**Product**
A driverless tow tractor that couples itself to trolleys and pulls them through a warehouse.

**Who needs it**
Warehouses that move heavy trolleys over two shifts and can't find drivers.

**Performance**
- Tows 3,000 kg, carried on the trolleys' own wheels, at 1.5 m/s on level, dry concrete indoors
- Runs 16 hours per charge at an average 550 W
- Turns round without a train in a 2.5 m aisle
- Stops within 3 m from full speed with the full train

**Size**
- At most 1,500 mm long, 1,200 mm wide and 1,400 mm high, so that people see over it
- At most 600 kg, for the goods lift

**Must mate with**
- Drawbar eye to DIN 74054: bore 40 mm, 100 mm across, 30 mm thick
- The eye's centre stands 190 ± 30 mm above the floor; the tractor arrives within 20 mm sideways
- Drawbar weight 50 kg, jerks up to 10 kN; the coupling stays shut if power fails
- Site chargers: inductive, 48 V systems, 3 kW, centre 200 mm above the floor, on the vehicle's left

**Safety and service**
- ISO 3691-4
- Can be stopped by hand from either side and from behind
- A dead tractor without a train can be pushed clear with 250 N
- The battery is exchanged with a workshop hoist, with the coupling left on

**Business**
- 150 a year
- Parts and labour at most €24,000 each

**Maker**
- A steel fabricator with a small machine shop
- No dies or moulds will be bought for this product
- Large welded frames come out within ±3 mm

The designer's answer:

**What the train asks of one tyre**

Tractor and train together weigh about 3,570 kg. At 2% rolling resistance they need 3,570 × 9.81 × 0.02 = 700 N to keep moving. I allow as much again to start, so about 1,400 N. On a 250 mm wheel that is 88 N m running and 175 N m starting. The other load cases are the 10 kN jerk at the coupling and an emergency stop with the train pushing from behind.

**One driven wheel or two**

Two driven wheels with castors would also turn on the spot. They need two traction motors, hub reducers and brakes, where one of each and a small steering motor would do, and castors that swing round while the tractor backs up to an eye. The cost aim decides for one steered and driven wheel in front and two free wheels behind. Three wheels also stand on any floor without suspension.

The wheelbase is 545 mm. Steered to 90°, the tractor turns about the middle of its rear axle, and its front corner sweeps a radius of 1.10 m.

The price is grip, because pulling lifts the nose. I estimate the centre of mass 304 mm ahead of the rear axle, which puts 317 kg on the drive wheel at rest. The pull takes off 1,400 × 0.1925 / 0.545 = 494 N, or 50 kg, and the drawbar's weight 20 kg. That leaves 247 kg, so the tyre needs a friction of 0.58. Two steel bars, 41 kg together, sit outside the rails between the axles. Without them the figure would be 0.66.

**The drive that swings**

A 2 kW, 48 V servo motor lies beside the wheel and drives it through a 25:1 hub reducer. It gives 6.4 × 25 × 0.94 = 150 N m continuously and 300 N m at peak, which is also the reducer's rating. At 1.5 m/s it turns at 2,865 of its 3,000 rpm. A motor standing on a bevel gear would be narrower, but it adds a bevel stage and takes the place above the steering axis, where the cables can hang. The width limit allows the lying motor, whose tail swings at a radius of about 289 mm inside a 600 mm opening in the deck.

The fork hangs from a crossed roller bearing with a static rating of 135 kN. Scrubbing the tyre round at rest takes roughly 0.7 × 3,110 N × 0.025 m = 54 N m. A 400 W servo through 35:1 and a 96:20 gear pair gives 1.27 × 168 × 0.7 = 149 N m. Its reducer then delivers at most 1.27 × 35 = 44 of its rated 50 N m. Limit switches act at 93° and hard stops at 97°.

**A welded frame that can't hold a gear mesh**

The gear pair needs centres of 174 mm with 0.24 mm of backlash, and a frame that is good to ±3 mm can't give that. The bearing and the steering reducer therefore sit in a 20 mm drive plate, milled in one set-up and then bolted and dowelled to the frame.

The same ±3 mm rules the body. Apart from the nose's two feet, which rest on the frame, nose, rear body and arch stand 3 mm off wherever they are screwed on. Slotted shim packs of 0 to 6 mm fill the gaps, and the screws float in holes 6 mm oversize.

**Catching the eye**

A 38 mm pin between two 20 mm jaws suits the eye. Lips at 30° open the 45 mm gap to 105 mm, which catches a 30 mm eye up to 37 mm too high or too low. A funnel centres it from 28 mm to either side and ends ahead of the pin, so that the drawbar can swing 90° each way.

At 10 kN the pin sees 10,000 × 65 / 4 = 162 N m, or 31 MPa. The most loaded piece is the 15 mm rear member between the rails: 5,000 N × 231 mm over 8,775 mm³ at the bolt holes is 132 MPa, against 235 MPa yield.

A spring-loaded pin with a solenoid would need a large coil for the 70 mm stroke. A self-locking screw actuator holds the pin shut without power. With 1,400 N still on the drawbar, friction is about 0.15 × 2 × 1,400 = 420 N of its 750 N. It opens in 3.5 s.

**Sixteen hours within 600 kg**

The shift takes 550 W × 16 h = 8.8 kWh. Lead-acid at 35 Wh/kg and 80% discharge would weigh 314 kg and break the mass limit. Two lithium iron phosphate packs of 125 Ah each hold 48 V × 250 Ah = 12 kWh in 125 kg. At 80%, the usual end of their life, that is still 9.6 kWh. Packs of 100 Ah would save 25 kg, but they would end the shift at 8% charge when new and fall just short once aged to 90%. Each case holds 28 litres, of which cells at about 350 Wh per litre take 6,000 / 350 = 17. The packs stand upright between the rear wheels and take 292 mm of length. Lying flat they would take 400 mm and bring the tractor to about 1,460 mm.

With the tail hatch and two straps off, the rear pack lifts straight out. The front one slides back and follows.

**Seeing and stopping**

A navigation lidar stands on an arch above the body. The front safety scanner looks out of a slot, tilted 2° down, so that its plane falls to 120 mm at 3 m. A smaller scanner covers the rear. Stop buttons sit on both cheeks and the tail.

Braking is limited to 1,200 N at the tyre. With rolling resistance the train slows at 0.53 m/s² and stops in 2.1 m, plus 0.2 m of reaction. The bumper's switching edges are the only guard at 0.08 m/s alone, where the train runs on at most 13 × 0.8 = 10 of their 15 mm. At 0.1 m/s it would run on about 13 mm, which with the usual factor of 1.2 needs 15.6 mm.

**Steel without dies**

Moulded panels would need tools that nobody will buy. The body is 2 mm steel sheet, laser-cut, folded and welded, which asks for flat facets and straight bends. The chassis is laser-cut S235, mostly 12 mm thick. Arch and bumper carriers are sawn tube. Axles, steering gear, pinion and hitch pin are turned, and the gears hobbed. Motors, reducers, bearings, wheels, actuator, packs and electronics are bought.

**Leads through moving joints**

The traction motor's cables hang from a clamp high above the steering bearing and pass through its hollow centre, where about 0.4 m of them can twist. A groove in the fork's head leads them out above the tyre. Hitch, hatch fans and arch each have plugs, so they come off without rewiring.

**Building and servicing it**

The welded chassis gets ballast, rear wheels and the steered drive, then bumper, power panel and control shelf. Nose, rear body, wheel covers and hitch follow, then packs, arch and hood.

Two 100 N gas struts hold the open hood with 200 N × 92 mm = 18 N m, against about 10 N m of weight. Shut, they pull past centre. A lever under the hood lifts the drive's brake by cable.

**Check against the brief**

- 3,000 kg at 1.5 m/s: motor and reducer suffice. Grip is to be tested, and a dusty floor may spin the wheel. If it slips, the train must be started more gently.
- 16 hours: met on paper with new packs, 12 kWh against 8.8. Aged to 80% they would end the shift at 8% charge, and the supplier must confirm that they may be drained so far. The tail has no room for larger cases, and a supplier who fits 125 Ah into this size is still to be found.
- Turning in 2.5 m: met, 2.2 m circle.
- Stopping in 3 m: 2.3 m calculated, to be tested. This counts on 2% rolling resistance; at 1% it would be 2.8 m, so the trolleys' own figure must be measured. In tight bends the train could push the tail aside, so speed is cut there.
- Size: met, 1,350 × 1,000 × 1,185 mm.
- 600 kg: my budget was 500 kg, and the pieces add up to about 570 kg. To be weighed.
- Eye height and sideways error: met, ±37 mm about 192 mm and ±28 mm.
- 10 kN and 50 kg: the pin and rear member hold on paper; the welded hitch is to be pull-tested.
- Shut without power: met by the self-locking screw.
- Charger: met, coil centre at 200 mm on the left.
- ISO 3691-4: to be assessed. Where the bumper edges guard alone, at 0.08 m/s, the run-on needs 10 × 1.2 = 12 of their 15 mm. Docking and coupling take a quarter longer for it than at 0.1 m/s. The tail has no edge, though the rear scanner's field is cut short for coupling: one must be added there, or the coupling place fenced off.
- Stops by hand: met, both sides and rear.
- Pushing clear: about 150 N estimated with the drive wheel straight, to be tested. If power fails with it at 90°, the tractor only turns on the spot; a way to turn the fork by hand isn't in the model yet and must be added.
- Battery by hoist: met, the hitch stays on.
- €24,000: not costed. The single traction drive and the die-free steel serve it. Quotes and working hours are still needed, also to show whether the shop can build 150 a year.

One weak spot lies outside the brief: the lifting eyes stand ahead of the centre of mass, so the tractor hangs about 10° tail down. They must move back by 635 − 304 − 226 = 105 mm before release.

design.py (build123d, millimetres) builds the pieces and their assembly, and ends with product, the parts list, where each made piece names the folder of its shop programs. Its other words: bodies: what moves as one, the first standing still; joins: how the copies of a body hold; joints: a tree, each at 0 in the pose drawn; stops: copies that meet at the end of a range; loops: pins that close a linkage; couples: gears, screws, belts and cables; rolls: how it runs on the floor; cables: drawn only; order: each copy with the way it comes from, and how far; show: about six seconds of the product at work; along: threaded on before the wire is fixed; carries: the load of its use; yearly: how many are made in a year; spec: the ratings, loads, sizes and flows of such a product; drives: what moves each axis; tools: tool points with their payload; unit: two parts of one bought reducer or screw. Part 1 of 7:

FILE: design.py
"""Autonomous tow tractor: a tricycle with one steered drive wheel and a powered hitch pin.

The nose points to -y, the vehicle's left is +x, and y = 0 is the front face of the arch.
Panels of the body and plates of the chassis share the vehicle's origin; sizes of folded sheet are inside sizes.
"""
from functools import cache
from math import acos, atan2, cos, degrees, hypot, pi, radians, sin, sqrt, tan

from build123d import *


SIDES = (1, -1)  # left, right
CLEAR = {3: 3.4, 4: 4.5, 5: 5.5, 6: 6.6, 8: 9, 10: 11, 12: 13.5}  # ISO 273 clearance holes
PITCH = {3: 0.5, 4: 0.7, 5: 0.8, 6: 1, 8: 1.25, 10: 1.5, 12: 1.75}  # ISO coarse threads
CLINCH_HOLE = {4: 5.4, 5: 6.4, 6: 8.7}  # holes for self-clinching nuts
RIVET_HOLE, RIVET_L = {4: 6, 5: 7}, {4: 8.3, 5: 9.8}  # blind rivet nuts, as set in a 3 mm wall
BUTTON_HOLE = 22.3  # IEC 60947-5-1
GROMMET_HOLE, LEAD_HOLE, LAMP_LEAD_HOLE, KEY_HOLE, ACCESS_HOLE = 22, 7, 8, 12, 16
LEAD_IN = 0.8
SKIN = 2  # all body panels
SKIN_R = 3
BRACKET_T, STOUT_T = 3, 4
FIT_GAP, SHIM_W, SHIM_SLOT = 3, 35, 11  # weldments hold +-3: they stand this far apart, and a pack of 0 to 6 fills the gap at each screw
FLOAT = {d: d + 2 * FIT_GAP for d in (6, 8, 10)}  # holes in which those screws float as far
THICK_WASHER = {6: (6.4, 17, 3), 8: (8.4, 23, 4)}  # DIN 6340, hardened: they bridge those holes

# Base band and bumper
BAND_T, BAND_Z0, BAND_Z1 = 4, 40, 168
BAND_FRONT, BAND_CORNER, BAND_WIDE = -328, 332, 484
BAND_ANGLE, BAND_TAPER = 25, 7.5
BAND_KNEE = BAND_FRONT + (BAND_WIDE - BAND_CORNER) / tan(radians(BAND_ANGLE))
BAND_TOP_END, BAND_END, BAND_END_Z = 340, 415, 80
CARRIER_W, CARRIER_H, CARRIER_WALL, BUMPER_Z, BUMPER_SIDE = 45, 25, 3, 49.5, 235
EDGE_DEPTH, EDGE_R, END_CAP_LAP = 25, 10, 18  # the edge gives 15
BUMPER_BOLTS_FRONT, BUMPER_BOLTS_SIDE, BUMPER_LEAD = (-250, -85, 85, 250), (60, 200), 130
CORNER_LEG, CORNER_SCREWS = 42, ((13, 12), (19, 35))  # screws: along the run, out from the band

# Nose
NOSE_Y, NOSE_HALF, BODY_HALF, CHEEK_ANGLE, NOSE_R = -263, 286, 408, 23, 8
CHEEK_LENGTH = (BODY_HALF - NOSE_HALF) / sin(radians(CHEEK_ANGLE))
NOSE_Z0, NOSE_TOP, NOSE_CORNER_TOP, CHEEK_TOP_Y, SEAM_Y = 172, 546, 503, -8, 85
CHEEK_RIM = ((22, NOSE_CORNER_TOP), (240, 622))  # under the hood's skirt
SLOT_Z0, SLOT_Z1, SLOT_BACK, SLOT_R, SILL_RETURN = 209, 308, -153, 10, 30
RECESS_S0, RECESS_S1, RECESS_Z0, RECESS_Z1, RECESS_Z2, RECESS_R, RECESS_DEPTH = 55, 219, 428, 476, 526, 8, 36
RECESS_SEAM_Z = 452
STOP_BUTTON, START_BUTTON, RECESS_LEAD = (165, 470), (103, 452), (204, 500)
LENS_AT, LENS_W, LENS_H, LENS_T = (213, 257), 106, 17, 3
NOSE_FOOT_S, FLANK_FOOT_S, PANEL_FOOT_SCREW, SEAM_GAP = 245, 30, 20, 2
HOOD_SWITCH, HOOD_SWITCH_GAP = (-162, 512), 2  # behind the hood's lip

# Rear body
FLANK_TAPER, SHOULDER_Z, ROOF_Z, ROOF_BEVEL, ROOF_FRONT = 5, 747, 813, 115, -17
TAIL_Y, TAIL_Z, BODY_Z0 = 768, 620, 50
ROOF_END = TAIL_Y - (ROOF_Z - TAIL_Z)  # the tail slopes at 45 degrees
EYE_X, EYE_Y = 222, 226
JAMB_Y, JAMB_HALF, JAMB_H = ROOF_FRONT + 1, 386, 28
DOOR_S0, DOOR_S1, DOOR_Z0, DOOR_Z1, DOOR_LAP, DOOR_GAP = 266, 627, 350, 650, 19, 5
DOOR_LOCK, DOOR_PORT, PORT_D, BEZEL_W, BEZEL_H, BEZEL_PITCH = (302, 495), (490, 527), 40, 85, 52, 66
DOOR_HINGE_Z, DOOR_HINGE_L, DOOR_HINGE_PITCH, DOOR_HINGE_SCREW, DOOR_OPEN = (400, 600), 50, 30, 12, 90
DOOR_HINGE_SIDE, PANE_W, PANE_T = 37, 50, 3
GASKET_W, GASKET_T = 6, 7  # soft open-cell foam: 4 kPa squeezes it to 5, which is 15 N at the lock
DOOR_AXIS_S, DOOR_AXIS_N = DOOR_S1 + 4, SKIN + DOOR_GAP / 2
RESET_BUTTON, KEY_SWITCH = (662, 530), (662, 452)
SCREEN_AT, SCREEN_W, SCREEN_H, SCREEN_DEPTH = (158, 529), 176, 246, 48
VESA, SCREEN_LEAD = (75, 75), 75
FRAME_W, FRAME_H, FRAME_INSET = 212, 284, 8
WINDOW_W, WINDOW_H, WINDOW_T, WINDOW_INSET, WINDOW_GAP = 268, 354, 4, 20, 10  # a fixed guard: in service the screen only shows status, and jobs come by wireless
FAN_X, FAN_Z, FAN_HOLES, FAN_T, FILTER_T, GUARD_T = 180, 550, 105, 25, 6, 2
M12_HOLE, M12_TAIL, M12_PLUG_L, GLAND_TAIL, GLAND_H = 12.5, 12, 38, 8, 18  # sensors, antennas, the fans' socket and gland
HATCH_HALF, HATCH_Z0, HATCH_V, HATCH_LAP = 248, 345, 111, 18  # the opening, which ends at v on the slope
ANTENNA_X, ANTENNA_V, TAIL_SCREW_X, TAIL_SCREW_Z = 308, -40, 240, (110, 290)
REAR_STOP, SOCKET_AT, FAN_SOCKET_AT, FAN_GLAND_AT = (308, 570), (308, 420), (308, 495), (215, 450)  # on the tail, to the right of its middle
SOCKET_W, SOCKET_H, SOCKET_HOLES, SOCKET_CUT, SOCKET_FLANGE, SOCKET_DEEP, SOCKET_TAIL = 43, 80, (32, 70), (35, 48), 4, 26, 14  # industrial connector, size 6 B
COVER_Y0, COVER_Y1, COVER_Y2, COVER_STEP, COVER_OUT = 455, 490, 600, 35, 78
COVER_Z0, COVER_Z1, COVER_Z2, COVER_Z3 = 68, 280, 302, 335
COVER_SCREW_Z, COVER_REAR_X, COVER_REAR_Z, COVER_TAB, ARCH_CUT_Z = 190, 334, (85, 250), 34, 275  # the rear screws stand where the tyre has curved away from the tail
COIL_AT, COIL_SIZE, COIL_T, COIL_HOLES, COIL_LEAD = (612, 200), 195, 25, 120, (632, 254)

# Hood
HOOD_TOP, HOOD_SHOULDER, HOOD_BROW = Vector(290, -18, 806), Vector(411, -20, 747), Vector(286, -273, 551)
HOOD_CREASE_Y, HOOD_CREASE_Z, HOOD_LIP_Z, HOOD_SKIRT = -225, 648, 488, (243, 608)
NOTCH_WIDE, NOTCH_NARROW, NOTCH_Z, NOTCH_R, SKIRT_R = 132, 88, 522, 20, 25
HINGE_X, HINGE_Y, HINGE_Z, HINGE_W, HINGE_T, HOOD_OPEN = 188, -16, 818, 96, 3, 80
HINGE_SCREWS = ((-26, 36), (26, 36), (0, 74))  # across the leaf, from the pin
ROOF_LEAF_SCREWS = ((-26, 28), (26, 28), (0, 50))
DOUBLER_T, STIFFENER_HALF, STIFFENER_Y0, STIFFENER_Y1, STIFFENER_H = 5, 285, -1, 52, 35
HANDLE_ENDS, HANDLE_D, HANDLE_H = ((18, 528), (102, 581)), 8, 38
STRUT_FOOT, STRUT_HEAD, STRUT_LONG, STRUT_STROKE = (-152, 592), (-51, 733), 265, 100  # past centre, the struts pull the hood shut
STRUT_X, STAY_X, STAY_W, STAY_T, STAY_SLOT, STAY_SPACER, SHOULDER_D, SHOULDER_L = 221.8, 210.7, 16, 3, 6.3, 6, 5.98, 16
SEAL_BULB, SEAL_SQUEEZE = 10, 2

# Arch
TUBE_W, TUBE_D, TUBE_WALL, TUBE_R = 45, 75, 3, 4
ARCH_HALF, ARCH_KNEE, ARCH_TOP, ARCH_LEAN = 480, 750, 1075, 30
LEG_X, ARCH_Y, BAR_Z = ARCH_HALF - TUBE_W / 2, TUBE_D / 2, ARCH_TOP - TUBE_W / 2
LEG_TOP = ARCH_KNEE - TUBE_W / 2 * tan(radians(ARCH_LEAN / 2))  # on the tube's centre line
SLANT_LENGTH = (BAR_Z - LEG_TOP) / cos(radians(ARCH_LEAN))
BAR_HALF = LEG_X - SLANT_LENGTH * sin(radians(ARCH_LEAN))
BAR_MITRE = 45 - ARCH_LEAN / 2
SPACER_Z, SPACER_Y, SPACER_H, SPACER_D = (412, 612), 52, 75, 40
SPACER_W = ARCH_HALF - TUBE_W - BODY_HALF - SKIN - FIT_GAP
STRIP_Z, STRIP_L, STRIP_W, STRIP_HOLES = 501, 358, 64, (44, 304)
FOOT_T, FOOT_PITCH, FOOT_BEVEL = 12, 46, 2  # they lead the legs in and carry the arch's sockets
FOOT_SIZE = (TUBE_W - 2 * (TUBE_WALL + FIT_GAP), TUBE_D - 2 * (TUBE_WALL + FIT_GAP))
ARCH_SOCKET_D, ARCH_SOCKET_PITCH, ARCH_SOCKET_TAIL, ARCH_PLUG_TOP, SERVICE_LOOP = 16, 1.5, 20, 55, (30, 290, 390)  # loop in a leg: half width, bottom, top
SLANT_PLUG_HOLE, SLANT_PLUG_S = 20, SLANT_LENGTH - 10
LEVEL_T, CRADLE_HALF, CRADLE_Y0, CRADLE_Y1, CRADLE_H, CRADLE_RAKE = 10, 77, -42, 112, 44, 20
CRADLE_SCREWS, LIDAR_HOLES = (124, 44), 60
CRADLE_FRONT_SCREWS = [(k * x, -62) for k in SIDES for x in (38, 62)]
STACK_HOLES = 44

# Chassis
DECK_Z0, DECK_T, DECK_BORE, DECK_WINDOW = 58, 12, 600, (400, 240)
DECK_Z1 = DECK_Z0 + DECK_T
RAIL_X, RAIL_T, RAIL_Y0, RAIL_Z1 = 305, 12, -55, 316
RAIL_OUT = RAIL_X + RAIL_T
CROSS_Y, CROSS_T, MEMBER_T = 393, 12, 15
CHASSIS_END = TAIL_Y - FIT_GAP
MEMBER_Y = CHASSIS_END - MEMBER_T
CROSS_END, TOP_T, TOP_WINDOW = CROSS_Y + CROSS_T, 12, 152
TOP_Z1 = RAIL_Z1 + TOP_T
PLATE_T, PLATE_BORE, PLATE_HALF, PLATE_Y0, PLATE_Y1, PLATE_INSET, PLATE_DOWEL_D, PLATE_DOWEL_L = 20, 190, 210, -41, 290, 22, 10, 30
PLATE_Z1 = TOP_Z1 + PLATE_T
POST_T, POST_W, POST_Z1 = 15, 50, 660
POST_X = BODY_HALF - FIT_GAP - POST_T
TIE_L, TIE_Z = POST_X - RAIL_OUT, RAIL_Z1 - 20
LIFT_TUBE, LIFT_X, BEAM_Z1, BOSS_D = 40, 292, 775, 25
BOSS_H = ROOF_Z - FIT_GAP - BEAM_Z1
LIFT_POST_L, LIFT_BEAM_L = BEAM_Z1 - LIFT_TUBE - TOP_Z1, 2 * LIFT_X + LIFT_TUBE + 10
BALLAST_AT, BALLAST_L, BALLAST_T, BALLAST_H, BALLAST_PITCH = (240, 195), 300, 40, 220, 200  # one outside each rail, between the axles: 247 kg stay on the drive wheel at full pull
HARNESS_HOLE = (340, 8)
BRUSH_Y, BRUSH_L, BRUSH_SCREWS, FLOOR_LIGHT_Y, FLOOR_LIGHT_L = -245, 480, (-200, 0, 200), -295, 560

# Wheels
WHEEL_D, AXLE_Z = 250, 125
REAR_Y, REAR_X0, REAR_W = 635, 332, 60
AXLE_FLANGE_D, AXLE_FLANGE_T, AXLE_PILOT, AXLE_PCD, AXLE_THREAD, AXLE_PITCH, AXLE_NUT_H = 90, 12, 25, 66, 25, 1.5, 10.5
BEARING_BORE, BEARING_OD, BEARING_W = 30, 62, 16  # 6206

# Steering and traction
STEER_Y, STEER_RANGE, STEER_SWITCH, STEER_STOP = 90, 90, 95, 97  # a limit switch sees the flag 2 degrees early, at 93
MODULE, GEAR_TEETH, PINION_TEETH, BACKLASH = 3, 96, 20, 0.12
GEAR_CENTRES = MODULE * (GEAR_TEETH + PINION_TEETH) / 2
STEER_REDUCER_RATIO, WHEEL_REDUCER_RATIO = 35, 25
SLEW_BORE, SLEW_OD, SLEW_W, SLEW_PITCH, SLEW_INNER_PCD, SLEW_OUTER_PCD, SLEW_SEAT = 115, 240, 28, 178, 139, 217, 3
SLEW_Z = TOP_Z1 + SLEW_SEAT - SLEW_W
GEAR_W, GEAR_BOSS, GEAR_BORE, GEAR_RECESS, COUNTERBORE_D, COUNTERBORE_H = 25, 3, 80, 156, 14, 9
GEAR_Z = SLEW_Z - GEAR_BOSS - GEAR_W
DOG_R, DOG_ANGLE, DOG_D, DOG_L, DOG_DEEP, DOWEL_D, DOWEL_L = 128, 45, 12, 45, 20, 8, 35
SWITCH_R, SWITCH_GAP = 150, 2  # the limit switches stand 24 clear of the slewing ring and 14 over the gear, so that they see only the flag
FLAG_T, FLAG_HALF, FLAG_TONGUE, FLAG_SCREWS = 12, 26, 12, ((3, 17), (3, -17))  # from the dog: outward, along its path
DOG_OVER, DOG_HOLE = 0.012, 11.98  # an m6 pin in the hole of an undersize reamer is always tight
FORK_HEAD_D, FORK_HEAD_T, FORK_BOLT_R, FORK_BOLT_ANGLES, FORK_DOWEL_R = 270, 14, 120, (58, 122, 160, 200, 238, 302), 110
DOWEL_SLOT_W, DOWEL_TRAVEL = DOWEL_D + 0.1, 2  # the rear dowel centres the fork, and the front one clocks it in a slot
FORK_Z = GEAR_Z - FORK_HEAD_T
LEG_X0, LEG_T, LEG_HALF, GUSSET_Y, GUSSET_T = 50, 20, 88, 72, 12
MOTOR_X = LEG_X0 + LEG_T
CABLE_SLOT, SLOT_DEEP, SLOT_X0, SLOT_X1, SLOT_CORNER, RELIEF_L = 56, 10, -15, 100, 10, 20  # its floor keeps the cables off the tyre
SLOT_Z, SLOT_CABLES = GEAR_Z - SLOT_DEEP / 2, ((-22, 5), (-14, 8), (-4.5, 8), (5, 8), (14, 7), (22, 5))  # brake, three phases of 16 mm2, encoder, hand release: y, diameter
LOOP_Z, CLAMP_X, CLAMP_W, CLAMP_H, CLAMP_PITCH, HANGER_T = 730, 60, 30, 20, 66, 6  # the cables hang from a clamp above the steering axis
MOTOR_FLANGE, MOTOR_PILOT, MOTOR_PCD, MOTOR_SHAFT, MOTOR_EAR = 130, 110, 145, 22, 14  # 130 servo flange
REDUCER_PCD, HUB_PCD, HUB_D, HUB_FLANGE_D, HUB_FACE = 140, 174, 150, 196, 18
TYRE_W, RING_D, RING_SHOULDER = 80, 210, 3
CUP_D, CUP_BORE, CUP_HOLE, CUP_FLANGE_D, CUP_T, CUP_Z0, CUP_PCD = 96, 82, 44, 130, 10, 311, 113
SERVO_FLANGE, SERVO_PILOT, SERVO_PCD, SERVO_SHAFT = 60, 50, 70, 14  # 60 servo flange
PLANET_D, PLANET_PILOT, PLANET_PCD, PLANET_SHAFT, PLANET_L, KEY_W = 80, 60, 70, 20, 114, 6  # size 80 planetary reducer
PINION_Z, PINION_W, PINION_L = GEAR_Z - 1, GEAR_W + 2, 40
SERVO_Z = CUP_Z0 + CUP_T + PLANET_L

# Hitch for a DIN 74054 drawbar eye (bore 40, 100 across, 30 thick)
HITCH_T, HITCH_HALF, HITCH_Z0, HITCH_Z1, HITCH_Z, HITCH_BOLTS = 15, 100, 46, 290, 186, (160, 128)
JAW_T, JAW_Z0, JAW_GAP, JAW_Y0, JAW_Y1, JAW_HALF = 20, 150, 45, CHASSIS_END + HITCH_T, 895, 70
LIP_T, LIP_L, LIP_ANGLE = 8, 56, 30  # they open the mouth to 105
FUNNEL_T, FUNNEL_BACK, FUNNEL_TIP, PIN_THREAD = 5, (18, -52), (58, -22), 18  # from the pin: a 40 shank swings 90 degrees each way
DRAWBAR_SENSOR_D, DRAWBAR_SENSOR_SUNK = 18, 0.5  # on the pin the eye floats 1.5 each way and 7.5 up and down: it stays 0.5 clear of the funnel, and its round rim 1 to 6 from the sensor, which reaches 10
DRAWBAR_NUT, DRAWBAR_ACCESS = (24, 4), 34  # the sensor's nut: across flats, height; the hole that passes the tap and the nut's socket spanner
JAW_Z1 = JAW_Z0 + JAW_T + JAW_GAP
DRAWBAR_Z = JAW_Z1 - JAW_GAP / 2
PIN_Y, PIN_D, PIN_STROKE, COLLAR_D, COLLAR_T, BUSH_OD, BUSH_HEAD = 855, 38, 70, 58, 20, 46, 22  # the 38 pin of DIN 74051, which fills the eye
MAST_Z0 = JAW_Z1 + JAW_T
COLLAR_Z = MAST_Z0 + BUSH_HEAD
MAST_HALF, MAST_Y0, MAST_Y1, MAST_Z1, ACTUATOR_EYE_Z = 48, JAW_Y0, PIN_Y + 32, 545, 523
PIN_PLAY, BUSH_PRESS = 0.5, 0.08  # the press closes the bushes by about 0.07, and the welding jig holds them in line to 0.2
PIN_SENSOR_Z = [COLLAR_Z + 14 + k * PIN_STROKE for k in (0, 1)]
CAMERA_Z, CAMERA_PITCH, ACTUATOR_MOTOR_Y, ACTUATOR_LEAD_Z = 450, 30, -40, 410
REAR_SCANNER_W, REAR_SCANNER_L, REAR_SCANNER_AXIS, REAR_SCANNER_Z, REAR_SCANNER_SCREWS = 106, 106, 56, (56, 100, 136), ((-60, 76), (60, 76))
HITCH_CLIP = (84, 220)
HOOP_T, HOOP_R, HOOP_HALF, HOOP_Y, HOOP_Z = 8, 12, 80, 900, (52, 106)  # round the rear scanner, under its plane at 118: the 27 between hoop and lip don't pass an eye

# Electrics
BATTERY_W, BATTERY_L, BATTERY_H = 480, 145, 400  # each of two packs: the rear one lifts straight out through the hatch, and the front one slides into its place
PACK_PLAY = 0.8
PACK_PITCH = BATTERY_L + PACK_PLAY
BATTERY_Y, BATTERY_Z = MEMBER_Y - PACK_PITCH - 2 * BRACKET_T, DECK_Z1 + BRACKET_T
PACK_Y = (BATTERY_Y - PACK_PITCH / 2, BATTERY_Y + PACK_PITCH / 2)
BATTERY_TOP = BATTERY_Z + BATTERY_H
TRAY_LIP, STRAP_X, STRAP_W, STRAP_T, STRAP_LEG_Y, STRAP_HOOK_Z, PAD_L, PAD_T, PAD_SQUEEZE = 45, 80, 40, 5, 432, 280, 270, 5, 1
STRAP_Z = BATTERY_TOP + PAD_T - PAD_SQUEEZE
DUCT_W, DUCT_WALL, DUCT_L, DUCT_PITCH, DUCT_X, CROSS_DUCT_Y = 40, 2, 415, 404, 278, 320
DUCT_Y = MEMBER_Y + (MEMBER_T - DUCT_PITCH) / 2
CLIP_D, CLIP_R, CLIP_REACH, CLIP_T, COIL_CLIP = 10, 7.3, 13, 1.6, (0, 360)
PANEL_Y, PANEL_T, PANEL_HALF, PANEL_Z0, PANEL_Z1, PANEL_SCREW_Z = EYE_Y + LIFT_TUBE / 2, 8, 312, 410, 730, (430, 710)
SHELF_X, SHELF_Z, SHELF_Y0, SHELF_Y1, SHELF_SCREW_Y, SHELF_LIP = 225, 433, -205, 15, (-120, -10), 26
CHEEK_T, STRUT_LUG_T = 8, 8
SCANNER_W, SCANNER_Y0, SCANNER_Y1, SCANNER_Z0, SCANNER_H = 155, -148, -72, 217, 185
SCANNER_TILT = 2  # nose down: the scan plane falls from 232 in the slot to 200 at 0.7 m and 120 at 3 m before the bumper, and so meets a person who lies on the floor
PITCH_PIVOT, PITCH_ARM, PITCH_TRIM = (-90, 328), 44, 3  # side screws: the front one has a slot for +-2 degrees
YOKE_Y, YOKE_Z, YOKE_PLAY, ROLL_SCREWS, ROLL_TRIM = SCANNER_Y1 + 4, (312, 392), 0.4, ((-45, 378), (45, 378)), 6  # upright slots set height and roll
SCANNER_FOOT_SCREWS = ((-45, -29), (45, -29))
RELEASE_AT, RELEASE_HOLES, RELEASE_PIVOT_Z, RELEASE_SWING, RELEASE_ARM = (32, -160), ((0, -36), (0, 36)), 22, 70, 78  # lever of the brake's hand release, on the shelf; arm at the brake
ISOLATOR_X, ISOLATOR_BOLT_Z, ISOLATOR_HOLES = 333, (270, 298), 48
BOARD_AT, BOARD_L, BOARD_W, BOARD_T, BOARD_HOLES, STANDOFF_H = (125, -150), 110, 76, 1.6, (100, 66), 8
BOARD_PLUGS, PLUG_H = {"supply": (-36, -28), "CAN": (34, -28), "stack light": (-30, 28), "floor light": (-8, 28), "right lamps": (6, 28), "left lamps": (20, 28), "fans": (34, 28)}, 9
TERMINAL_PITCH, TERMINAL_ROWS, TERMINAL_DROP, CONTACT_L = 7, 76, 22, 47
DIN_Y, DIN_L, DIN_H, DIN_SCREWS, MODULE_H = -35, 430, 7.5, (-205, 108, 205), 80  # EN 60715 top-hat rail
SAFETY_X, IO_X, SWITCH_X, RADIO_X, RELAY_X, TERMINALS_X = -159, -62, 4, 58, 94, 156
COMPUTER_AT, COMPUTER = (-105, -145), (170, 110, 55)
EAR, EAR_T = 14, 3  # mounting flanges of the bought units
PANEL_GROMMETS, PANEL_HOLE = ((0, 505), (-80, 450)), 50
# Units on the power panel: place (x, z), size (across, upright, deep), face (1 rear, -1 front)
TRACTION_DRIVE, STEERING_DRIVE, CONVERTER = ((150, 570), (150, 210, 65), -1), ((-180, 620), (90, 140, 45), -1), ((-30, 655), (150, 80, 40), -1)
CHARGER, FUSE, BUSBAR, RESISTOR = ((-150, 590), (200, 130, 55), 1), ((205, 665), (140, 44, 50), 1), ((215, 580), (100, 18, 25), 1), ((60, 580), (24, 50, 16), 1)
CONTACTORS = (((230, 470), (56, 56, 70), 1), ((140, 470), (56, 56, 70), 1))
BRANCH_FUSES = (((-70, 562), (56, 22, 22), -1), ((125, 560), (56, 22, 22), 1))  # steering drive, converter
CHARGE_FUSE, CHARGE_CONTACTOR, PRECHARGE_FUSE = ((290, 574), (32, 80, 35), 1), ((70, 665), CONTACTORS[0][1], 1), ((65, 470), (56, 44, 22), 1)
PANEL_UNITS = (TRACTION_DRIVE, STEERING_DRIVE, CONVERTER, CHARGER, FUSE, BUSBAR, RESISTOR, *CONTACTORS, *BRANCH_FUSES, CHARGE_FUSE, CHARGE_CONTACTOR, PRECHARGE_FUSE)


# ---------------------------------------------------------------- frames and features

def band_x(y):
    """Half the width inside the band's skirt, behind the arch."""
    return BAND_WIDE - (y - BAND_KNEE) * tan(radians(BAND_TAPER))


def flank_x(y):
    """Half the width inside the rear body."""
    return BODY_HALF - (y - SEAM_Y) * tan(radians(FLANK_TAPER))


def cheek_x(y):
    return NOSE_HALF + (y - NOSE_Y) * tan(radians(CHEEK_ANGLE))


def bevel_z(x, y):
    """Height of the bevel between flank and roof."""
    return SHOULDER_Z + (flank_x(y) - x) * (ROOF_Z - SHOULDER_Z) / ROOF_BEVEL


def wall(x, y, angle):
    """An upright plane on the left: it runs rearward from (x, y), turned outward by angle; its normal looks out."""
    return Plane((x, y, 0), (sin(radians(angle)), cos(radians(angle)), 0), (cos(radians(angle)), -sin(radians(angle)), 0))


def level(z):
    return Plane.XY.offset(z)


def across(y):
    """The plane of x and z at y; its normal looks forward."""
    return Plane.XZ.offset(-y)


def along(x):
    """The plane of y and z at x; its normal looks to the left."""
    return Plane.YZ.offset(x)


def point(plane, u, v, n=0):
    return plane.from_local_coords((u, v, n))


def flip(v, side):
    v = Vector(v)
    return Vector(side * v.X, v.Y, v.Z)


def seat(plane, u, v, n=0, side=1, way=1):
    """A place on a plane, or on its mirror image, whose z looks along (way 1) or against (way -1) the normal."""
    return Plane(flip(point(plane, u, v, n), side), flip(plane.x_dir, side) * side * way, flip(plane.z_dir, side) * way).location


def prism_place(plane, n0, n1, side):
    """The place of a piece of even section that fills n0 to n1 on a plane, or on its mirror image."""
    return seat(plane, 0, 0, n0 if side > 0 else n1, side, side)


def grid(at, pitch):
    return [(at[0] + i * pitch[0] / 2, at[1] + j * pitch[1] / 2) for i in (-1, 1) for j in (-1, 1)]


def polar(r, angle, at=(0, 0)):
    return at[0] + r * cos(radians(angle)), at[1] + r * sin(radians(angle))


def circle(d, count, start=0, at=(0, 0)):
    return [polar(d / 2, start + 360 * k / count, at) for k in range(count)]


def both(half):
    """A symmetric outline from the corners of its left half."""
    return [*half, *[(-p[0], *p[1:]) for p in reversed(half) if p[0]]]


def outline(corners):
    """A face from corners (u, v), or (u, v, radius) where one is rounded."""
    if sum(a[0] * b[1] - a[1] * b[0] for a, b in zip(corners, [*corners[1:], corners[0]])) < 0:
        corners = corners[::-1]
    with BuildSketch() as shape:
        Polygon(*[c[:2] for c in corners], align=None)
        for u, v, r in [c for c in corners if len(c) > 2]:
            fillet(shape.vertices().sort_by_distance((u, v, 0))[0], r)
    return shape.sketch


def oblong(at, w, h, r=0):
    return [(at[0] + i * w / 2, at[1] + j * h / 2, *([r] if r else [])) for i, j in ((-1, -1), (1, -1), (1, 1), (-1, 1))]


def pad(plane, corners, n0, n1, mode=Mode.ADD):
    """Extrudes an outline on a plane from n0 to n1."""
    with BuildSketch(plane.offset(n0)) as shape:
        add(outline(corners))
    extrude(shape.sketch, n1 - n0, dir=plane.z_dir, mode=mode)


def cut(plane, corners, n0, n1):
    pad(plane, corners, n0, n1, Mode.SUBTRACT)


def rounds(plane, spots, d, n0, n1, mode=Mode.ADD):
    """Extrudes circles on a plane from n0 to n1."""
    with BuildSketch(plane.offset(n0)) as shape:
        with Locations(*spots):
            Circle(d / 2)
    extrude(shape.sketch, n1 - n0, dir=plane.z_dir, mode=mode)


def holes(plane, spots, d, n0, n1):
    rounds(plane, spots, d, n0, n1, Mode.SUBTRACT)


def slots(plane, spots, d, travel, angle, n0, n1):
    """Slots in which a screw moves by travel, at an angle to the plane's x."""
    with BuildSketch(plane.offset(n0)) as shape:
        with Locations(*spots):
            SlotCenterToCenter(travel, d, rotation=angle)
    extrude(shape.sketch, n1 - n0, dir=plane.z_dir, mode=Mode.SUBTRACT)


def blind_taps(plane, spots, d, depth):
    """Tapped holes against a plane's normal; the core is drilled three pitches deeper."""
    holes(plane, spots, d, -depth, 0)
    holes(plane, spots, d - PITCH[d], -depth - 3 * PITCH[d], 0)


def lead_ins(plane, spots, d):
    """Chamfers the mouths of holes in the face that a plane lies on."""
    with Locations(*[seat(plane, *p) for p in spots]):
        Cone(d / 2, d / 2 + LEAD_IN, LEAD_IN, align=(Align.CENTER, Align.CENTER, Align.MAX), mode=Mode.SUBTRACT)


def turned(profile, mode=Mode.ADD):
    """Revolves corners (radius, z) about z."""
    with BuildSketch(Plane.XZ) as shape:
        add(outline(profile))
    revolve(shape.sketch, Axis.Z, mode=mode)


def sleeve(bore, od, z0, z1, edge=0.5):
    """The section of a ring whose edges are chamfered."""
    a, b = bore / 2, od / 2
    inner = [(a + edge, z1), (a, z1 - edge), (a, z0 + edge), (a + edge, z0)] if bore else [(0, z1), (0, z0)]
    return [(b - edge, z0), (b, z0 + edge), (b, z1 - edge), (b - edge, z1), *inner]


def normal(corners):
    return sum((a.cross(b) for a, b in zip(corners, [*corners[1:], corners[0]])), Vector()).normalized()


def trimmed(corners, origin, keep):
    """A flat polygon with the edge that starts at origin set back along keep, to make room for a bend."""
    depth = [(p - origin).dot(keep.normalized()) - keep.length for p in corners]
    if min(depth) < -keep.length - 0.01:  # a tab between two reliefs
        return [p + keep if abs(d + keep.length) < 1e-4 else p for p, d in zip(corners, depth)]
    out = []
    for a, b, da, db in zip(corners, [*corners[1:], corners[0]], depth, [*depth[1:], depth[0]]):
        out += [a] * (da >= 0) + ([a + (b - a) * (da / (da - db))] if da * db < 0 else [])
    return out


def fold(facets, t, r):
    """Folded sheet. Facets are flat polygons that run anticlockwise as seen from the side on which the metal lies;
    where two share an edge there is a bend of inside radius r."""
    facets = [[Vector(p) for p in f] for f in facets]
    flats, bends, solids = list(facets), [], []
    sides = [list(zip(f, [*f[1:], f[0]])) for f in facets]
    for i, j, a, b in [(i, j, a, b) for i in range(len(facets)) for j in range(i) for a, b in sides[i] for c, d in sides[j] if (a - d).length + (b - c).length < 1e-4]:
        way, ni, nj = (b - a).normalized(), normal(facets[i]), normal(facets[j])
        into_i, into_j = ni.cross(way), way.cross(nj)
        radius = r if into_j.dot(ni) < 0 else -(r + t)
        setback = abs(radius) * tan(acos(ni.dot(nj)) / 2)
        flats[i], flats[j] = trimmed(flats[i], a, into_i * setback), trimmed(flats[j], a, into_j * setback)
        bends.append((i, j, a + into_i * setback - ni * radius, way, ni, nj, radius))
    for flat in flats:
        solids.append(Solid.extrude(Face(Wire.make_polygon(flat)), normal(flat) * t))
    for i, j, centre, way, ni, nj, radius in bends:
        spans = [[(p - centre).dot(way) for p in flats[k] if (p - centre - n * radius).cross(way).length < 1e-4] for k, n in ((i, ni), (j, nj))]
        start, end = max(map(min, spans)), min(map(max, spans))
        inner, outer = [[centre + way * start + n * size for n in (ni, (ni + nj).normalized(), nj)] for size in (radius, radius + t)]
        rim = [Edge.make_three_point_arc(*inner), Edge.make_line(inner[2], outer[2]), Edge.make_three_point_arc(*outer[::-1]), Edge.make_line(outer[0], inner[0])]
        solids.append(Solid.extrude(Face(Wire(rim)), way * (end - start)))
    add(solids[0].fuse(*solids[1:]))


def fold_strip(plane, path, n0, n1, t, r):
    """A strip from n0 to n1 that follows a path on a plane, with the metal to the right of the path."""
    fold([[point(plane, *a, n0), point(plane, *b, n0), point(plane, *b, n1), point(plane, *a, n1)] for a, b in zip(path, path[1:])], t, r)


def other_hand(facet):
    return [flip(p, -1) for p in reversed(facet)]


def mirrored(left):
    with BuildPart() as right:
        add(left)
        mirror(about=Plane.YZ, mode=Mode.REPLACE)
    return right.part


def box_tube(w, h, thick, r, length, start=0, end=0):
    """Rectangular tube along z from 0 to length, w along x; start and end are its mitres."""
    with BuildSketch(level(-w)) as section:
        RectangleRounded(w, h, r)
        RectangleRounded(w - 2 * thick, h - 2 * thick, r - thick, mode=Mode.SUBTRACT)
    extrude(section.sketch, length + 2 * w)
    split(bisect_by=Plane((0, 0, 0), z_dir=(-sin(radians(start)), 0, cos(radians(start)))), keep=Keep.TOP)
    split(bisect_by=Plane((0, 0, length), z_dir=(-sin(radians(end)), 0, cos(radians(end)))), keep=Keep.BOTTOM)


BAND_CHEEK = wall(BAND_CORNER, BAND_FRONT, BAND_ANGLE)
CHEEK = wall(NOSE_HALF, NOSE_Y, CHEEK_ANGLE)
FLANK = wall(BODY_HALF, SEAM_Y, -FLANK_TAPER)
TAIL = Plane((0, TAIL_Y, 0), (-1, 0, 0), (0, 1, 0))
MEMBER_FACE = TAIL.offset(-FIT_GAP)
SLOPE = Plane((0, (ROOF_END + TAIL_Y) / 2, (ROOF_Z + TAIL_Z) / 2), (-1, 0, 0), (0, 1, 1))
SKIRT = wall(HOOD_BROW.X, HOOD_BROW.Y, degrees(atan2(HOOD_SHOULDER.X - HOOD_BROW.X, HOOD_SHOULDER.Y - HOOD_BROW.Y)))
WING_NORMAL = normal([HOOD_TOP, HOOD_BROW, HOOD_SHOULDER])
HOOD_CREASE = Vector(HOOD_TOP.X - WING_NORMAL.dot(Vector(0, HOOD_CREASE_Y - HOOD_TOP.Y, HOOD_CREASE_Z - HOOD_TOP.Z)) / WING_NORMAL.X, HOOD_CREASE_Y, HOOD_CREASE_Z)
HOOD_SLOPE = degrees(atan2(HOOD_TOP.Z - HOOD_CREASE_Z, HOOD_TOP.Y - HOOD_CREASE_Y))
HINGE_AXIS = Vector(0, HINGE_Y, HINGE_Z)
HOOD_NORMAL = Vector(0, -sin(radians(HOOD_SLOPE)), cos(radians(HOOD_SLOPE)))
HINGE_RISE = (HINGE_AXIS - HOOD_TOP).dot(HOOD_NORMAL)
HOOD = Plane(HINGE_AXIS - HOOD_NORMAL * HINGE_RISE, (-1, 0, 0), HOOD_NORMAL)  # v runs down the hood from the hinge pin
ROOF = Plane((0, HINGE_Y, ROOF_Z))
COVER_FRONT = wall(flank_x(COVER_Y0) + SKIN + 1, COVER_Y0, degrees(atan2(flank_x(COVER_Y1) + COVER_STEP - flank_x(COVER_Y0) - SKIN - 1, COVER_Y1 - COVER_Y0)))
COVER_SIDE = FLANK.offset(COVER_OUT * cos(radians(FLANK_TAPER)))
COVER_SCREW = (17, COVER_SCREW_Z)
RECESS = [(RECESS_S0, RECESS_Z0), (RECESS_S1, RECESS_Z0), (RECESS_S1, RECESS_Z2), (RECESS_S0, RECESS_Z1)]
FRAME_SCREWS = grid(SCREEN_AT, (FRAME_W - 2 * FRAME_INSET, FRAME_H - 2 * FRAME_INSET))
WINDOW_SCREWS = grid(SCREEN_AT, (WINDOW_W - 2 * WINDOW_INSET, WINDOW_H - 2 * WINDOW_INSET))
DOOR_HINGE_SCREWS = [(DOOR_AXIS_S - DOOR_HINGE_SCREW, z + k * DOOR_HINGE_PITCH / 2) for z in DOOR_HINGE_Z for k in SIDES]
BEZEL_SCREWS = [(DOOR_PORT[0] + k * BEZEL_PITCH / 2, DOOR_PORT[1]) for k in SIDES]
TAIL_SCREWS = [(k * TAIL_SCREW_X, z) for k in SIDES for z in TAIL_SCREW_Z]
FOOT_BOLTS = [(k * LEG_X, ARCH_Y + j * FOOT_PITCH / 2) for k in SIDES for j in SIDES]
PANEL_FEET = [(plane, s, k) for plane, s in ((CHEEK, NOSE_FOOT_S), (FLANK, FLANK_FOOT_S)) for k in SIDES]
PANEL_FOOT_HOLES = [(k * (p := point(plane, s, 0, -PANEL_FOOT_SCREW)).X, p.Y) for plane, s, k in PANEL_FEET]
NOSE_FOOT_SCREWS, BODY_PINS = PANEL_FOOT_HOLES[:2], PANEL_FOOT_HOLES[2:]  # a hole on the left and a slot on the right; the rear body drops over pins, and its eye bolts and tail screws hold it down
HATCH_RIM = HATCH_HALF + HATCH_LAP / 2
HATCH_SCREWS = [(TAIL, [(k * x, z) for k in SIDES for x, z in ((150, HATCH_Z0 - HATCH_LAP / 2), (HATCH_RIM, 380), (HATCH_RIM, 590))]),
                (SLOPE, [(k * x, v) for k in SIDES for x, v in ((HATCH_RIM, -50), (HATCH_RIM, 70), (100, HATCH_V + HATCH_LAP / 2))])]
SOCKET_SCREWS = grid(SOCKET_AT, SOCKET_HOLES)
FAN_SCREWS = [p for k in SIDES for p in grid((k * FAN_X, FAN_Z), (FAN_HOLES, FAN_HOLES))]
ANTENNAS = [(k * ANTENNA_X, ANTENNA_V) for k in SIDES]
HEAD_RAISED = HINGE_AXIS + (Vector(0, *STRUT_HEAD) - HINGE_AXIS).rotate(Axis.X, -HOOD_OPEN)
STRUT_SHUT, STRUT_OPEN = [(head - Vector(0, *STRUT_FOOT)).length for head in (Vector(0, *STRUT_HEAD), HEAD_RAISED)]


def leaf_screws(pattern, sides=SIDES):
    return [(k * HINGE_X + u, v) for k in sides for u, v in pattern]


# ---------------------------------------------------------------- base band and bumper

def make_band_skirt():
    top = BAND_Z1 - BAND_T
    front, knee = (BAND_CORNER, BAND_FRONT), (BAND_WIDE, BAND_KNEE)
    cheek = [(*front, BAND_Z0), (*knee, BAND_Z0), (*knee, top), (*front, top)]
    end = [(BAND_END - 1, BAND_Z0), (BAND_END - 1, BAND_END_Z), (BAND_TOP_END + 1, top - 2.2), (BAND_TOP_END - 3, top)]
    side = [(*knee, BAND_Z0), *[(band_x(y), y, z) for y, z in end], (*knee, top)]
    with BuildPart() as skirt:
        fold([both([(*front, BAND_Z0), (*front, top)]), cheek, side, other_hand(cheek), other_hand(side)], BAND_T, BAND_T + 1)
        holes(across(BAND_FRONT), [(x, BUMPER_Z) for x in BUMPER_BOLTS_FRONT], CLINCH_HOLE[6], -1, BAND_T + 1)
        holes(across(BAND_FRONT), [(BUMPER_LEAD, BUMPER_Z)], LEAD_HOLE, -1, BAND_T + 1)
        for k in SIDES:
            run = Plane(prism_place(BAND_CHEEK, 0, BAND_T, k))
            holes(run, [(s, BUMPER_Z) for s in BUMPER_BOLTS_SIDE], CLINCH_HOLE[6], -1, BAND_T + 1)
            holes(run, [(BUMPER_LEAD, BUMPER_Z)], LEAD_HOLE, -1, BAND_T + 1)
    return skirt.part


def make_band_top():
    z, lap = BAND_Z1 - BAND_T, BAND_T - 1  # the plate ends 1 short of the skirt's face, for the weld
    inner_end = flank_x(BAND_TOP_END) - 24
    rim = [(BAND_CORNER + lap * tan(radians(45 - BAND_ANGLE / 2)), BAND_FRONT - lap), (BAND_WIDE + lap, BAND_KNEE), (band_x(BAND_TOP_END) + lap, BAND_TOP_END)]
    opening = [(inner_end, BAND_TOP_END), (inner_end, -8), (RAIL_OUT + 13, -22), (RAIL_OUT + 13, -85), (NOSE_HALF - 20, NOSE_Y + 20)]
    half = [(x, y, z) for x, y in rim + opening]
    tail = [half[3], half[2], (band_x(BAND_END) + lap, BAND_END, BAND_END_Z), (inner_end, BAND_END, BAND_END_Z)]
    with BuildPart() as top:
        fold([both(half), tail, other_hand(tail)], BAND_T, BAND_T + 1)
        holes(level(z), FOOT_BOLTS + NOSE_FOOT_SCREWS, 6, 0, BAND_T)
        holes(level(z), [(k * LEG_X, ARCH_Y) for k in SIDES], ARCH_SOCKET_D + 2, 0, BAND_T)
        holes(level(z), BODY_PINS, 4, 0, BAND_T)
    return top.part


BUMPER_MITRE = 45 - BAND_ANGLE / 2
BUMPER_HALF = BAND_CORNER + BAND_T * tan(radians(BUMPER_MITRE))  # at the band's face
BUMPER_FRONT = Plane((0, BAND_FRONT - BAND_T, BUMPER_Z), (0, -1, 0), (1, 0, 0))  # x looks out, z runs along the bumper
BUMPER_CHEEK = Plane((BUMPER_HALF, BAND_FRONT - BAND_T, BUMPER_Z), BAND_CHEEK.z_dir, BAND_CHEEK.x_dir)
CARRIER_GAIN = CARRIER_W / 2 * tan(radians(BUMPER_MITRE))
FRONT_CARRIER_L, SIDE_CARRIER_L = 2 * (BUMPER_HALF + CARRIER_GAIN), BUMPER_SIDE + CARRIER_GAIN
CORNER_HOLES = [(BUMPER_HALF - s + n * tan(radians(BUMPER_MITRE)), BAND_FRONT - BAND_T - n) for s, n in CORNER_SCREWS] + [((p := point(BUMPER_CHEEK, n, 0, s - n * tan(radians(BUMPER_MITRE)))).X, p.Y) for s, n in CORNER_SCREWS]


def carrier_holes(bolts, lead, corner_screws):
    """Holes of a bumper carrier: it is bolted through its inner wall, and the key reaches in through the outer one."""
    face = Plane((0, 0, 0), (0, 0, 1), (1, 0, 0))
    holes(face, [(s, 0) for s in bolts], CLEAR[6], -CARRIER_W / 2, 0)
    holes(face, [(s, 0) for s in bolts], KEY_HOLE, 0, CARRIER_W / 2)
    holes(face, [(lead, 0)], LEAD_HOLE, -CARRIER_W / 2, CARRIER_W / 2)
    holes(Plane.XZ, corner_screws, RIVET_HOLE[5], -CARRIER_H, CARRIER_H)


def corner_screws(start, way):
    return [(n - CARRIER_W / 2, start + way * (s - (n - CARRIER_W / 2) * tan(radians(BUMPER_MITRE)))) for s, n in CORNER_SCREWS]


def make_front_bumper_carrier():
    half = FRONT_CARRIER_L / 2
    with BuildPart() as carrier:
        box_tube(CARRIER_W, CARRIER_H, CARRIER_WALL, TUBE_R, FRONT_CARRIER_L, -BUMPER_MITRE, BUMPER_MITRE)
        carrier_holes([half + x for x in BUMPER_BOLTS_FRONT], half + BUMPER_LEAD, corner_screws(0, 1) + corner_screws(FRONT_CARRIER_L, -1))
    return carrier.part


def make_side_bumper_carrier():
    shift = CARRIER_GAIN + BUMPER_HALF - BAND_CORNER
    with BuildPart() as carrier:
        box_tube(CARRIER_W, CARRIER_H, CARRIER_WALL, TUBE_R, SIDE_CARRIER_L, -BUMPER_MITRE)
        carrier_holes([s + shift for s in BUMPER_BOLTS_SIDE], BUMPER_LEAD + shift, corner_screws(0, 1))
    return carrier.part

def make_corner_plate():
    gain, out = tan(radians(BUMPER_MITRE)), CARRIER_W + 3
    front = lambda s, n: (BUMPER_HALF - s, BAND_FRONT - BAND_T - n)
    cheek = lambda s, n: tuple(point(BUMPER_CHEEK, n, 0, s))[:2]
    with BuildPart() as plate:
        pad(level(0), [front(CORNER_LEG - 20, 1), (*front(-gain, 1), 6), cheek(CORNER_LEG - 20, 1), (*cheek(CORNER_LEG - 30, out), 5), (*front(-gain * out, out), 8), (*front(CORNER_LEG - 30, out), 5)], 0, SKIN)
        holes(level(0), CORNER_HOLES, CLEAR[5], 0, SKIN)
    return plate.part


# ---------------------------------------------------------------- nose

def make_nose():
    knee = point(CHEEK, CHEEK_LENGTH, 0)
    under_roof = lambda p: Vector(p.X, p.Y, bevel_z(p.X, p.Y) - 1.5)
    roof_s = (CHEEK_TOP_Y - NOSE_Y) / cos(radians(CHEEK_ANGLE))
    front = both([(NOSE_HALF, NOSE_Y, NOSE_Z0), (NOSE_HALF, NOSE_Y, NOSE_CORNER_TOP), (NOSE_HALF - 14, NOSE_Y, NOSE_CORNER_TOP), (NOSE_HALF - 40, NOSE_Y, NOSE_TOP)])
    cheek = [point(CHEEK, 0, NOSE_Z0), point(CHEEK, CHEEK_LENGTH, NOSE_Z0), under_roof(knee), under_roof(point(CHEEK, roof_s, 0)), point(CHEEK, roof_s - 16, SHOULDER_Z - 14),
             *[point(CHEEK, *p) for p in CHEEK_RIM[::-1]], point(CHEEK, 0, NOSE_CORNER_TOP)]
    side = [cheek[1], (BODY_HALF, SEAM_Y - SEAM_GAP, NOSE_Z0), under_roof(Vector(BODY_HALF, SEAM_Y - SEAM_GAP, 0)), cheek[2]]
    slot_end = (SLOT_BACK - NOSE_Y) / cos(radians(CHEEK_ANGLE))
    with BuildPart() as nose:
        fold([front, cheek, side, other_hand(cheek), other_hand(side)], SKIN, NOSE_R)
        cut(across(NOSE_Y), both([(NOSE_HALF + 15, NOSE_Z0), (NOSE_HALF + 15, SLOT_Z1)]), -20, SKIN + 1)  # scanner slot and sill
        holes(across(NOSE_Y), [HOOD_SWITCH], M12_HOLE, -1, SKIN + 1)
        for k in SIDES:
            face = Plane(prism_place(CHEEK, 0, SKIN, k))
            cut(face, [(5, NOSE_Z0), (SILL_RETURN, NOSE_Z0), (SILL_RETURN, SLOT_Z0), (slot_end, SLOT_Z0, SLOT_R), (slot_end, SLOT_Z1, SLOT_R), (5, SLOT_Z1)], -1, SKIN + 1)
            cut(face, [(*p, RECESS_R) for p in RECESS], -1, SKIN + 1)
            cut(face, oblong(LENS_AT, LENS_W, LENS_H, 3), -1, SKIN + 1)
            holes(along(k * (BODY_HALF + SKIN / 2)), [(SPACER_Y, z) for z in SPACER_Z], FLOAT[8], -SKIN, SKIN)
    return nose.part


def make_nose_sill():
    x, y = polar(SILL_RETURN, 90 - CHEEK_ANGLE, (NOSE_HALF, NOSE_Y))
    with BuildPart() as sill:
        fold_strip(Plane.XY, [(-x, y), (-NOSE_HALF, NOSE_Y), (NOSE_HALF, NOSE_Y), (x, y)], NOSE_Z0, SLOT_Z0, SKIN, NOSE_R)
    return sill.part


def make_slot_liner():
    gap = 0.2
    back, nose = cheek_x(SLOT_BACK) - gap, NOSE_Y + gap
    half = [(NOSE_HALF - 6, nose), (cheek_x(NOSE_Y + 6) - gap, NOSE_Y + 6), (back, SLOT_BACK)]
    floor, ceiling = both([(x, y, SLOT_Z0) for x, y in half])[::-1], both([(x, y, SLOT_Z1) for x, y in half])
    with BuildPart() as liner:
        fold([both([(back, SLOT_BACK, SLOT_Z1), (back, SLOT_BACK, SLOT_Z0)]), floor, ceiling], SKIN, SLOT_R)
        cut(across(SLOT_BACK), oblong((0, SLOT_Z0 + 25), SCANNER_W + 2 * FIT_GAP, 70), -5, SLOT_R + 5)  # the scanner looks through here
    return liner.part


def make_lower_recess_wall():
    with BuildPart() as strip:
        fold_strip(Plane.XY, [(RECESS_S0, RECESS_SEAM_Z - 0.1), *RECESS[:2], (RECESS_S1, RECESS_SEAM_Z - 0.1)], 0, RECESS_DEPTH, SKIN, RECESS_R)
    return strip.part


def make_upper_recess_wall():
    with BuildPart() as strip:
        fold_strip(Plane.XY, [(RECESS_S1, RECESS_SEAM_Z + 0.1), *RECESS[2:], (RECESS_S0, RECESS_SEAM_Z + 0.1)], 0, RECESS_DEPTH, SKIN, RECESS_R)
    return strip.part


def make_button_panel():
    lap = 5
    with BuildPart() as panel:
        pad(Plane.XY, [(s + i * lap, z + j * lap, RECESS_R + 3) for (s, z), (i, j) in zip(RECESS, ((-1, -1), (1, -1), (1, 1.4), (-1, 0.8)))], 0, SKIN)
        holes(Plane.XY, [STOP_BUTTON, START_BUTTON], BUTTON_HOLE, 0, SKIN)
        holes(Plane.XY, [RECESS_LEAD], LAMP_LEAD_HOLE, 0, SKIN)
    return panel.part


def make_panel_foot():
    with BuildPart() as foot:
        fold_strip(Plane.XZ, [(-32, BRACKET_T), (-BRACKET_T, BRACKET_T), (-BRACKET_T, 32)], -15, 15, BRACKET_T, BRACKET_T)
        holes(Plane.XY, [(-PANEL_FOOT_SCREW, 0)], CLEAR[6], 0, BRACKET_T)
    return foot.part


def make_slotted_panel_foot():
    with BuildPart() as foot:
        add(make_panel_foot())
        slots(Plane.XY, [(-PANEL_FOOT_SCREW, 0)], CLEAR[6], 2 * FIT_GAP, 0, 0, BRACKET_T)
    return foot.part


def make_cheek_lens():
    with BuildPart() as lens:
        pad(Plane.XY, oblong((0, 0), LENS_W + 20, LENS_H + 20, 4), 0, LENS_T)
    return lens.part


# ---------------------------------------------------------------- rear body

def flank_blank():
    """The left flank with its bevel, its wheel arch and the tab for the wheel cover."""
    at = lambda y, z: Vector(flank_x(y), y, z)
    shoulder_end = ROOF_END + ROOF_Z - SHOULDER_Z
    root = COVER_Y0 - (SKIN + 1) / (tan(acos(COVER_FRONT.x_dir.Y)) + tan(radians(FLANK_TAPER)))
    tab_root = at(root, 0) - COVER_FRONT.z_dir * SKIN
    tab_y = tab_root.Y + (flank_x(tab_root.Y) - tab_root.X) / (tan(acos(COVER_FRONT.x_dir.Y)) + tan(radians(FLANK_TAPER)))
    low, high = COVER_SCREW_Z - 20, COVER_SCREW_Z + 20
    side = [at(SEAM_Y, NOSE_Z0), at(BAND_TOP_END + 3, NOSE_Z0), at(BAND_END + 8, BAND_END_Z + 2), at(BAND_END + 8, BODY_Z0), at(tab_y + 8, BODY_Z0)]
    side += [at(tab_y + dy, z) for dy, z in ((8, low - 3), (-4, low - 3), (-4, low), (0, low), (0, high), (-4, high), (-4, high + 3), (8, high + 3))]  # reliefs
    side += [at(tab_y + 8, ARCH_CUT_Z - 30), at(COVER_Y1 + 60, ARCH_CUT_Z), at(TAIL_Y, ARCH_CUT_Z), at(TAIL_Y, TAIL_Z), at(shoulder_end, SHOULDER_Z), at(SEAM_Y, SHOULDER_Z)]
    tab = [at(tab_y, high), at(tab_y, low), at(tab_y, low) + COVER_FRONT.x_dir * COVER_TAB, at(tab_y, high) + COVER_FRONT.x_dir * COVER_TAB]
    on_bevel = lambda x, y: Vector(x, y, bevel_z(x, y))
    knee = point(CHEEK, CHEEK_LENGTH, 0)
    bevel = [at(SEAM_Y, SHOULDER_Z), at(shoulder_end, SHOULDER_Z), *[Vector(flank_x(y) - ROOF_BEVEL, y, ROOF_Z) for y in (ROOF_END, ROOF_FRONT)], on_bevel(cheek_x(ROOF_FRONT), ROOF_FRONT), on_bevel(knee.X, knee.Y)]
    with BuildPart() as blank:
        fold([side, bevel, tab], SKIN, SKIN_R)
        holes(COVER_FRONT, [COVER_SCREW], CLINCH_HOLE[5], -SKIN - 1, 1)
    return blank.part


def door_opening(grow):
    s0, s1 = DOOR_S0 + DOOR_LAP, DOOR_S1 - DOOR_HINGE_SIDE
    return oblong(((s0 + s1) / 2, (DOOR_Z0 + DOOR_Z1) / 2), s1 - s0 + 2 * grow, DOOR_Z1 - DOOR_Z0 - 2 * DOOR_LAP + 2 * grow, 6)


def make_left_flank():
    with BuildPart() as flank:
        add(flank_blank())
        cut(FLANK, door_opening(0), -1, SKIN + 1)
        holes(FLANK, DOOR_HINGE_SCREWS, CLEAR[4], -1, SKIN + 1)
        holes(FLANK, [RESET_BUTTON, KEY_SWITCH], BUTTON_HOLE, -1, SKIN + 1)
    return flank.part


def make_right_flank():
    with BuildPart() as flank:
        add(flank_blank())
        cut(FLANK, oblong(SCREEN_AT, SCREEN_W + 6, SCREEN_H + 6, 3), -1, SKIN + 1)
        holes(FLANK, FRAME_SCREWS + WINDOW_SCREWS, CLINCH_HOLE[4], -1, SKIN + 1)
        mirror(about=Plane.YZ, mode=Mode.REPLACE)
    return flank.part
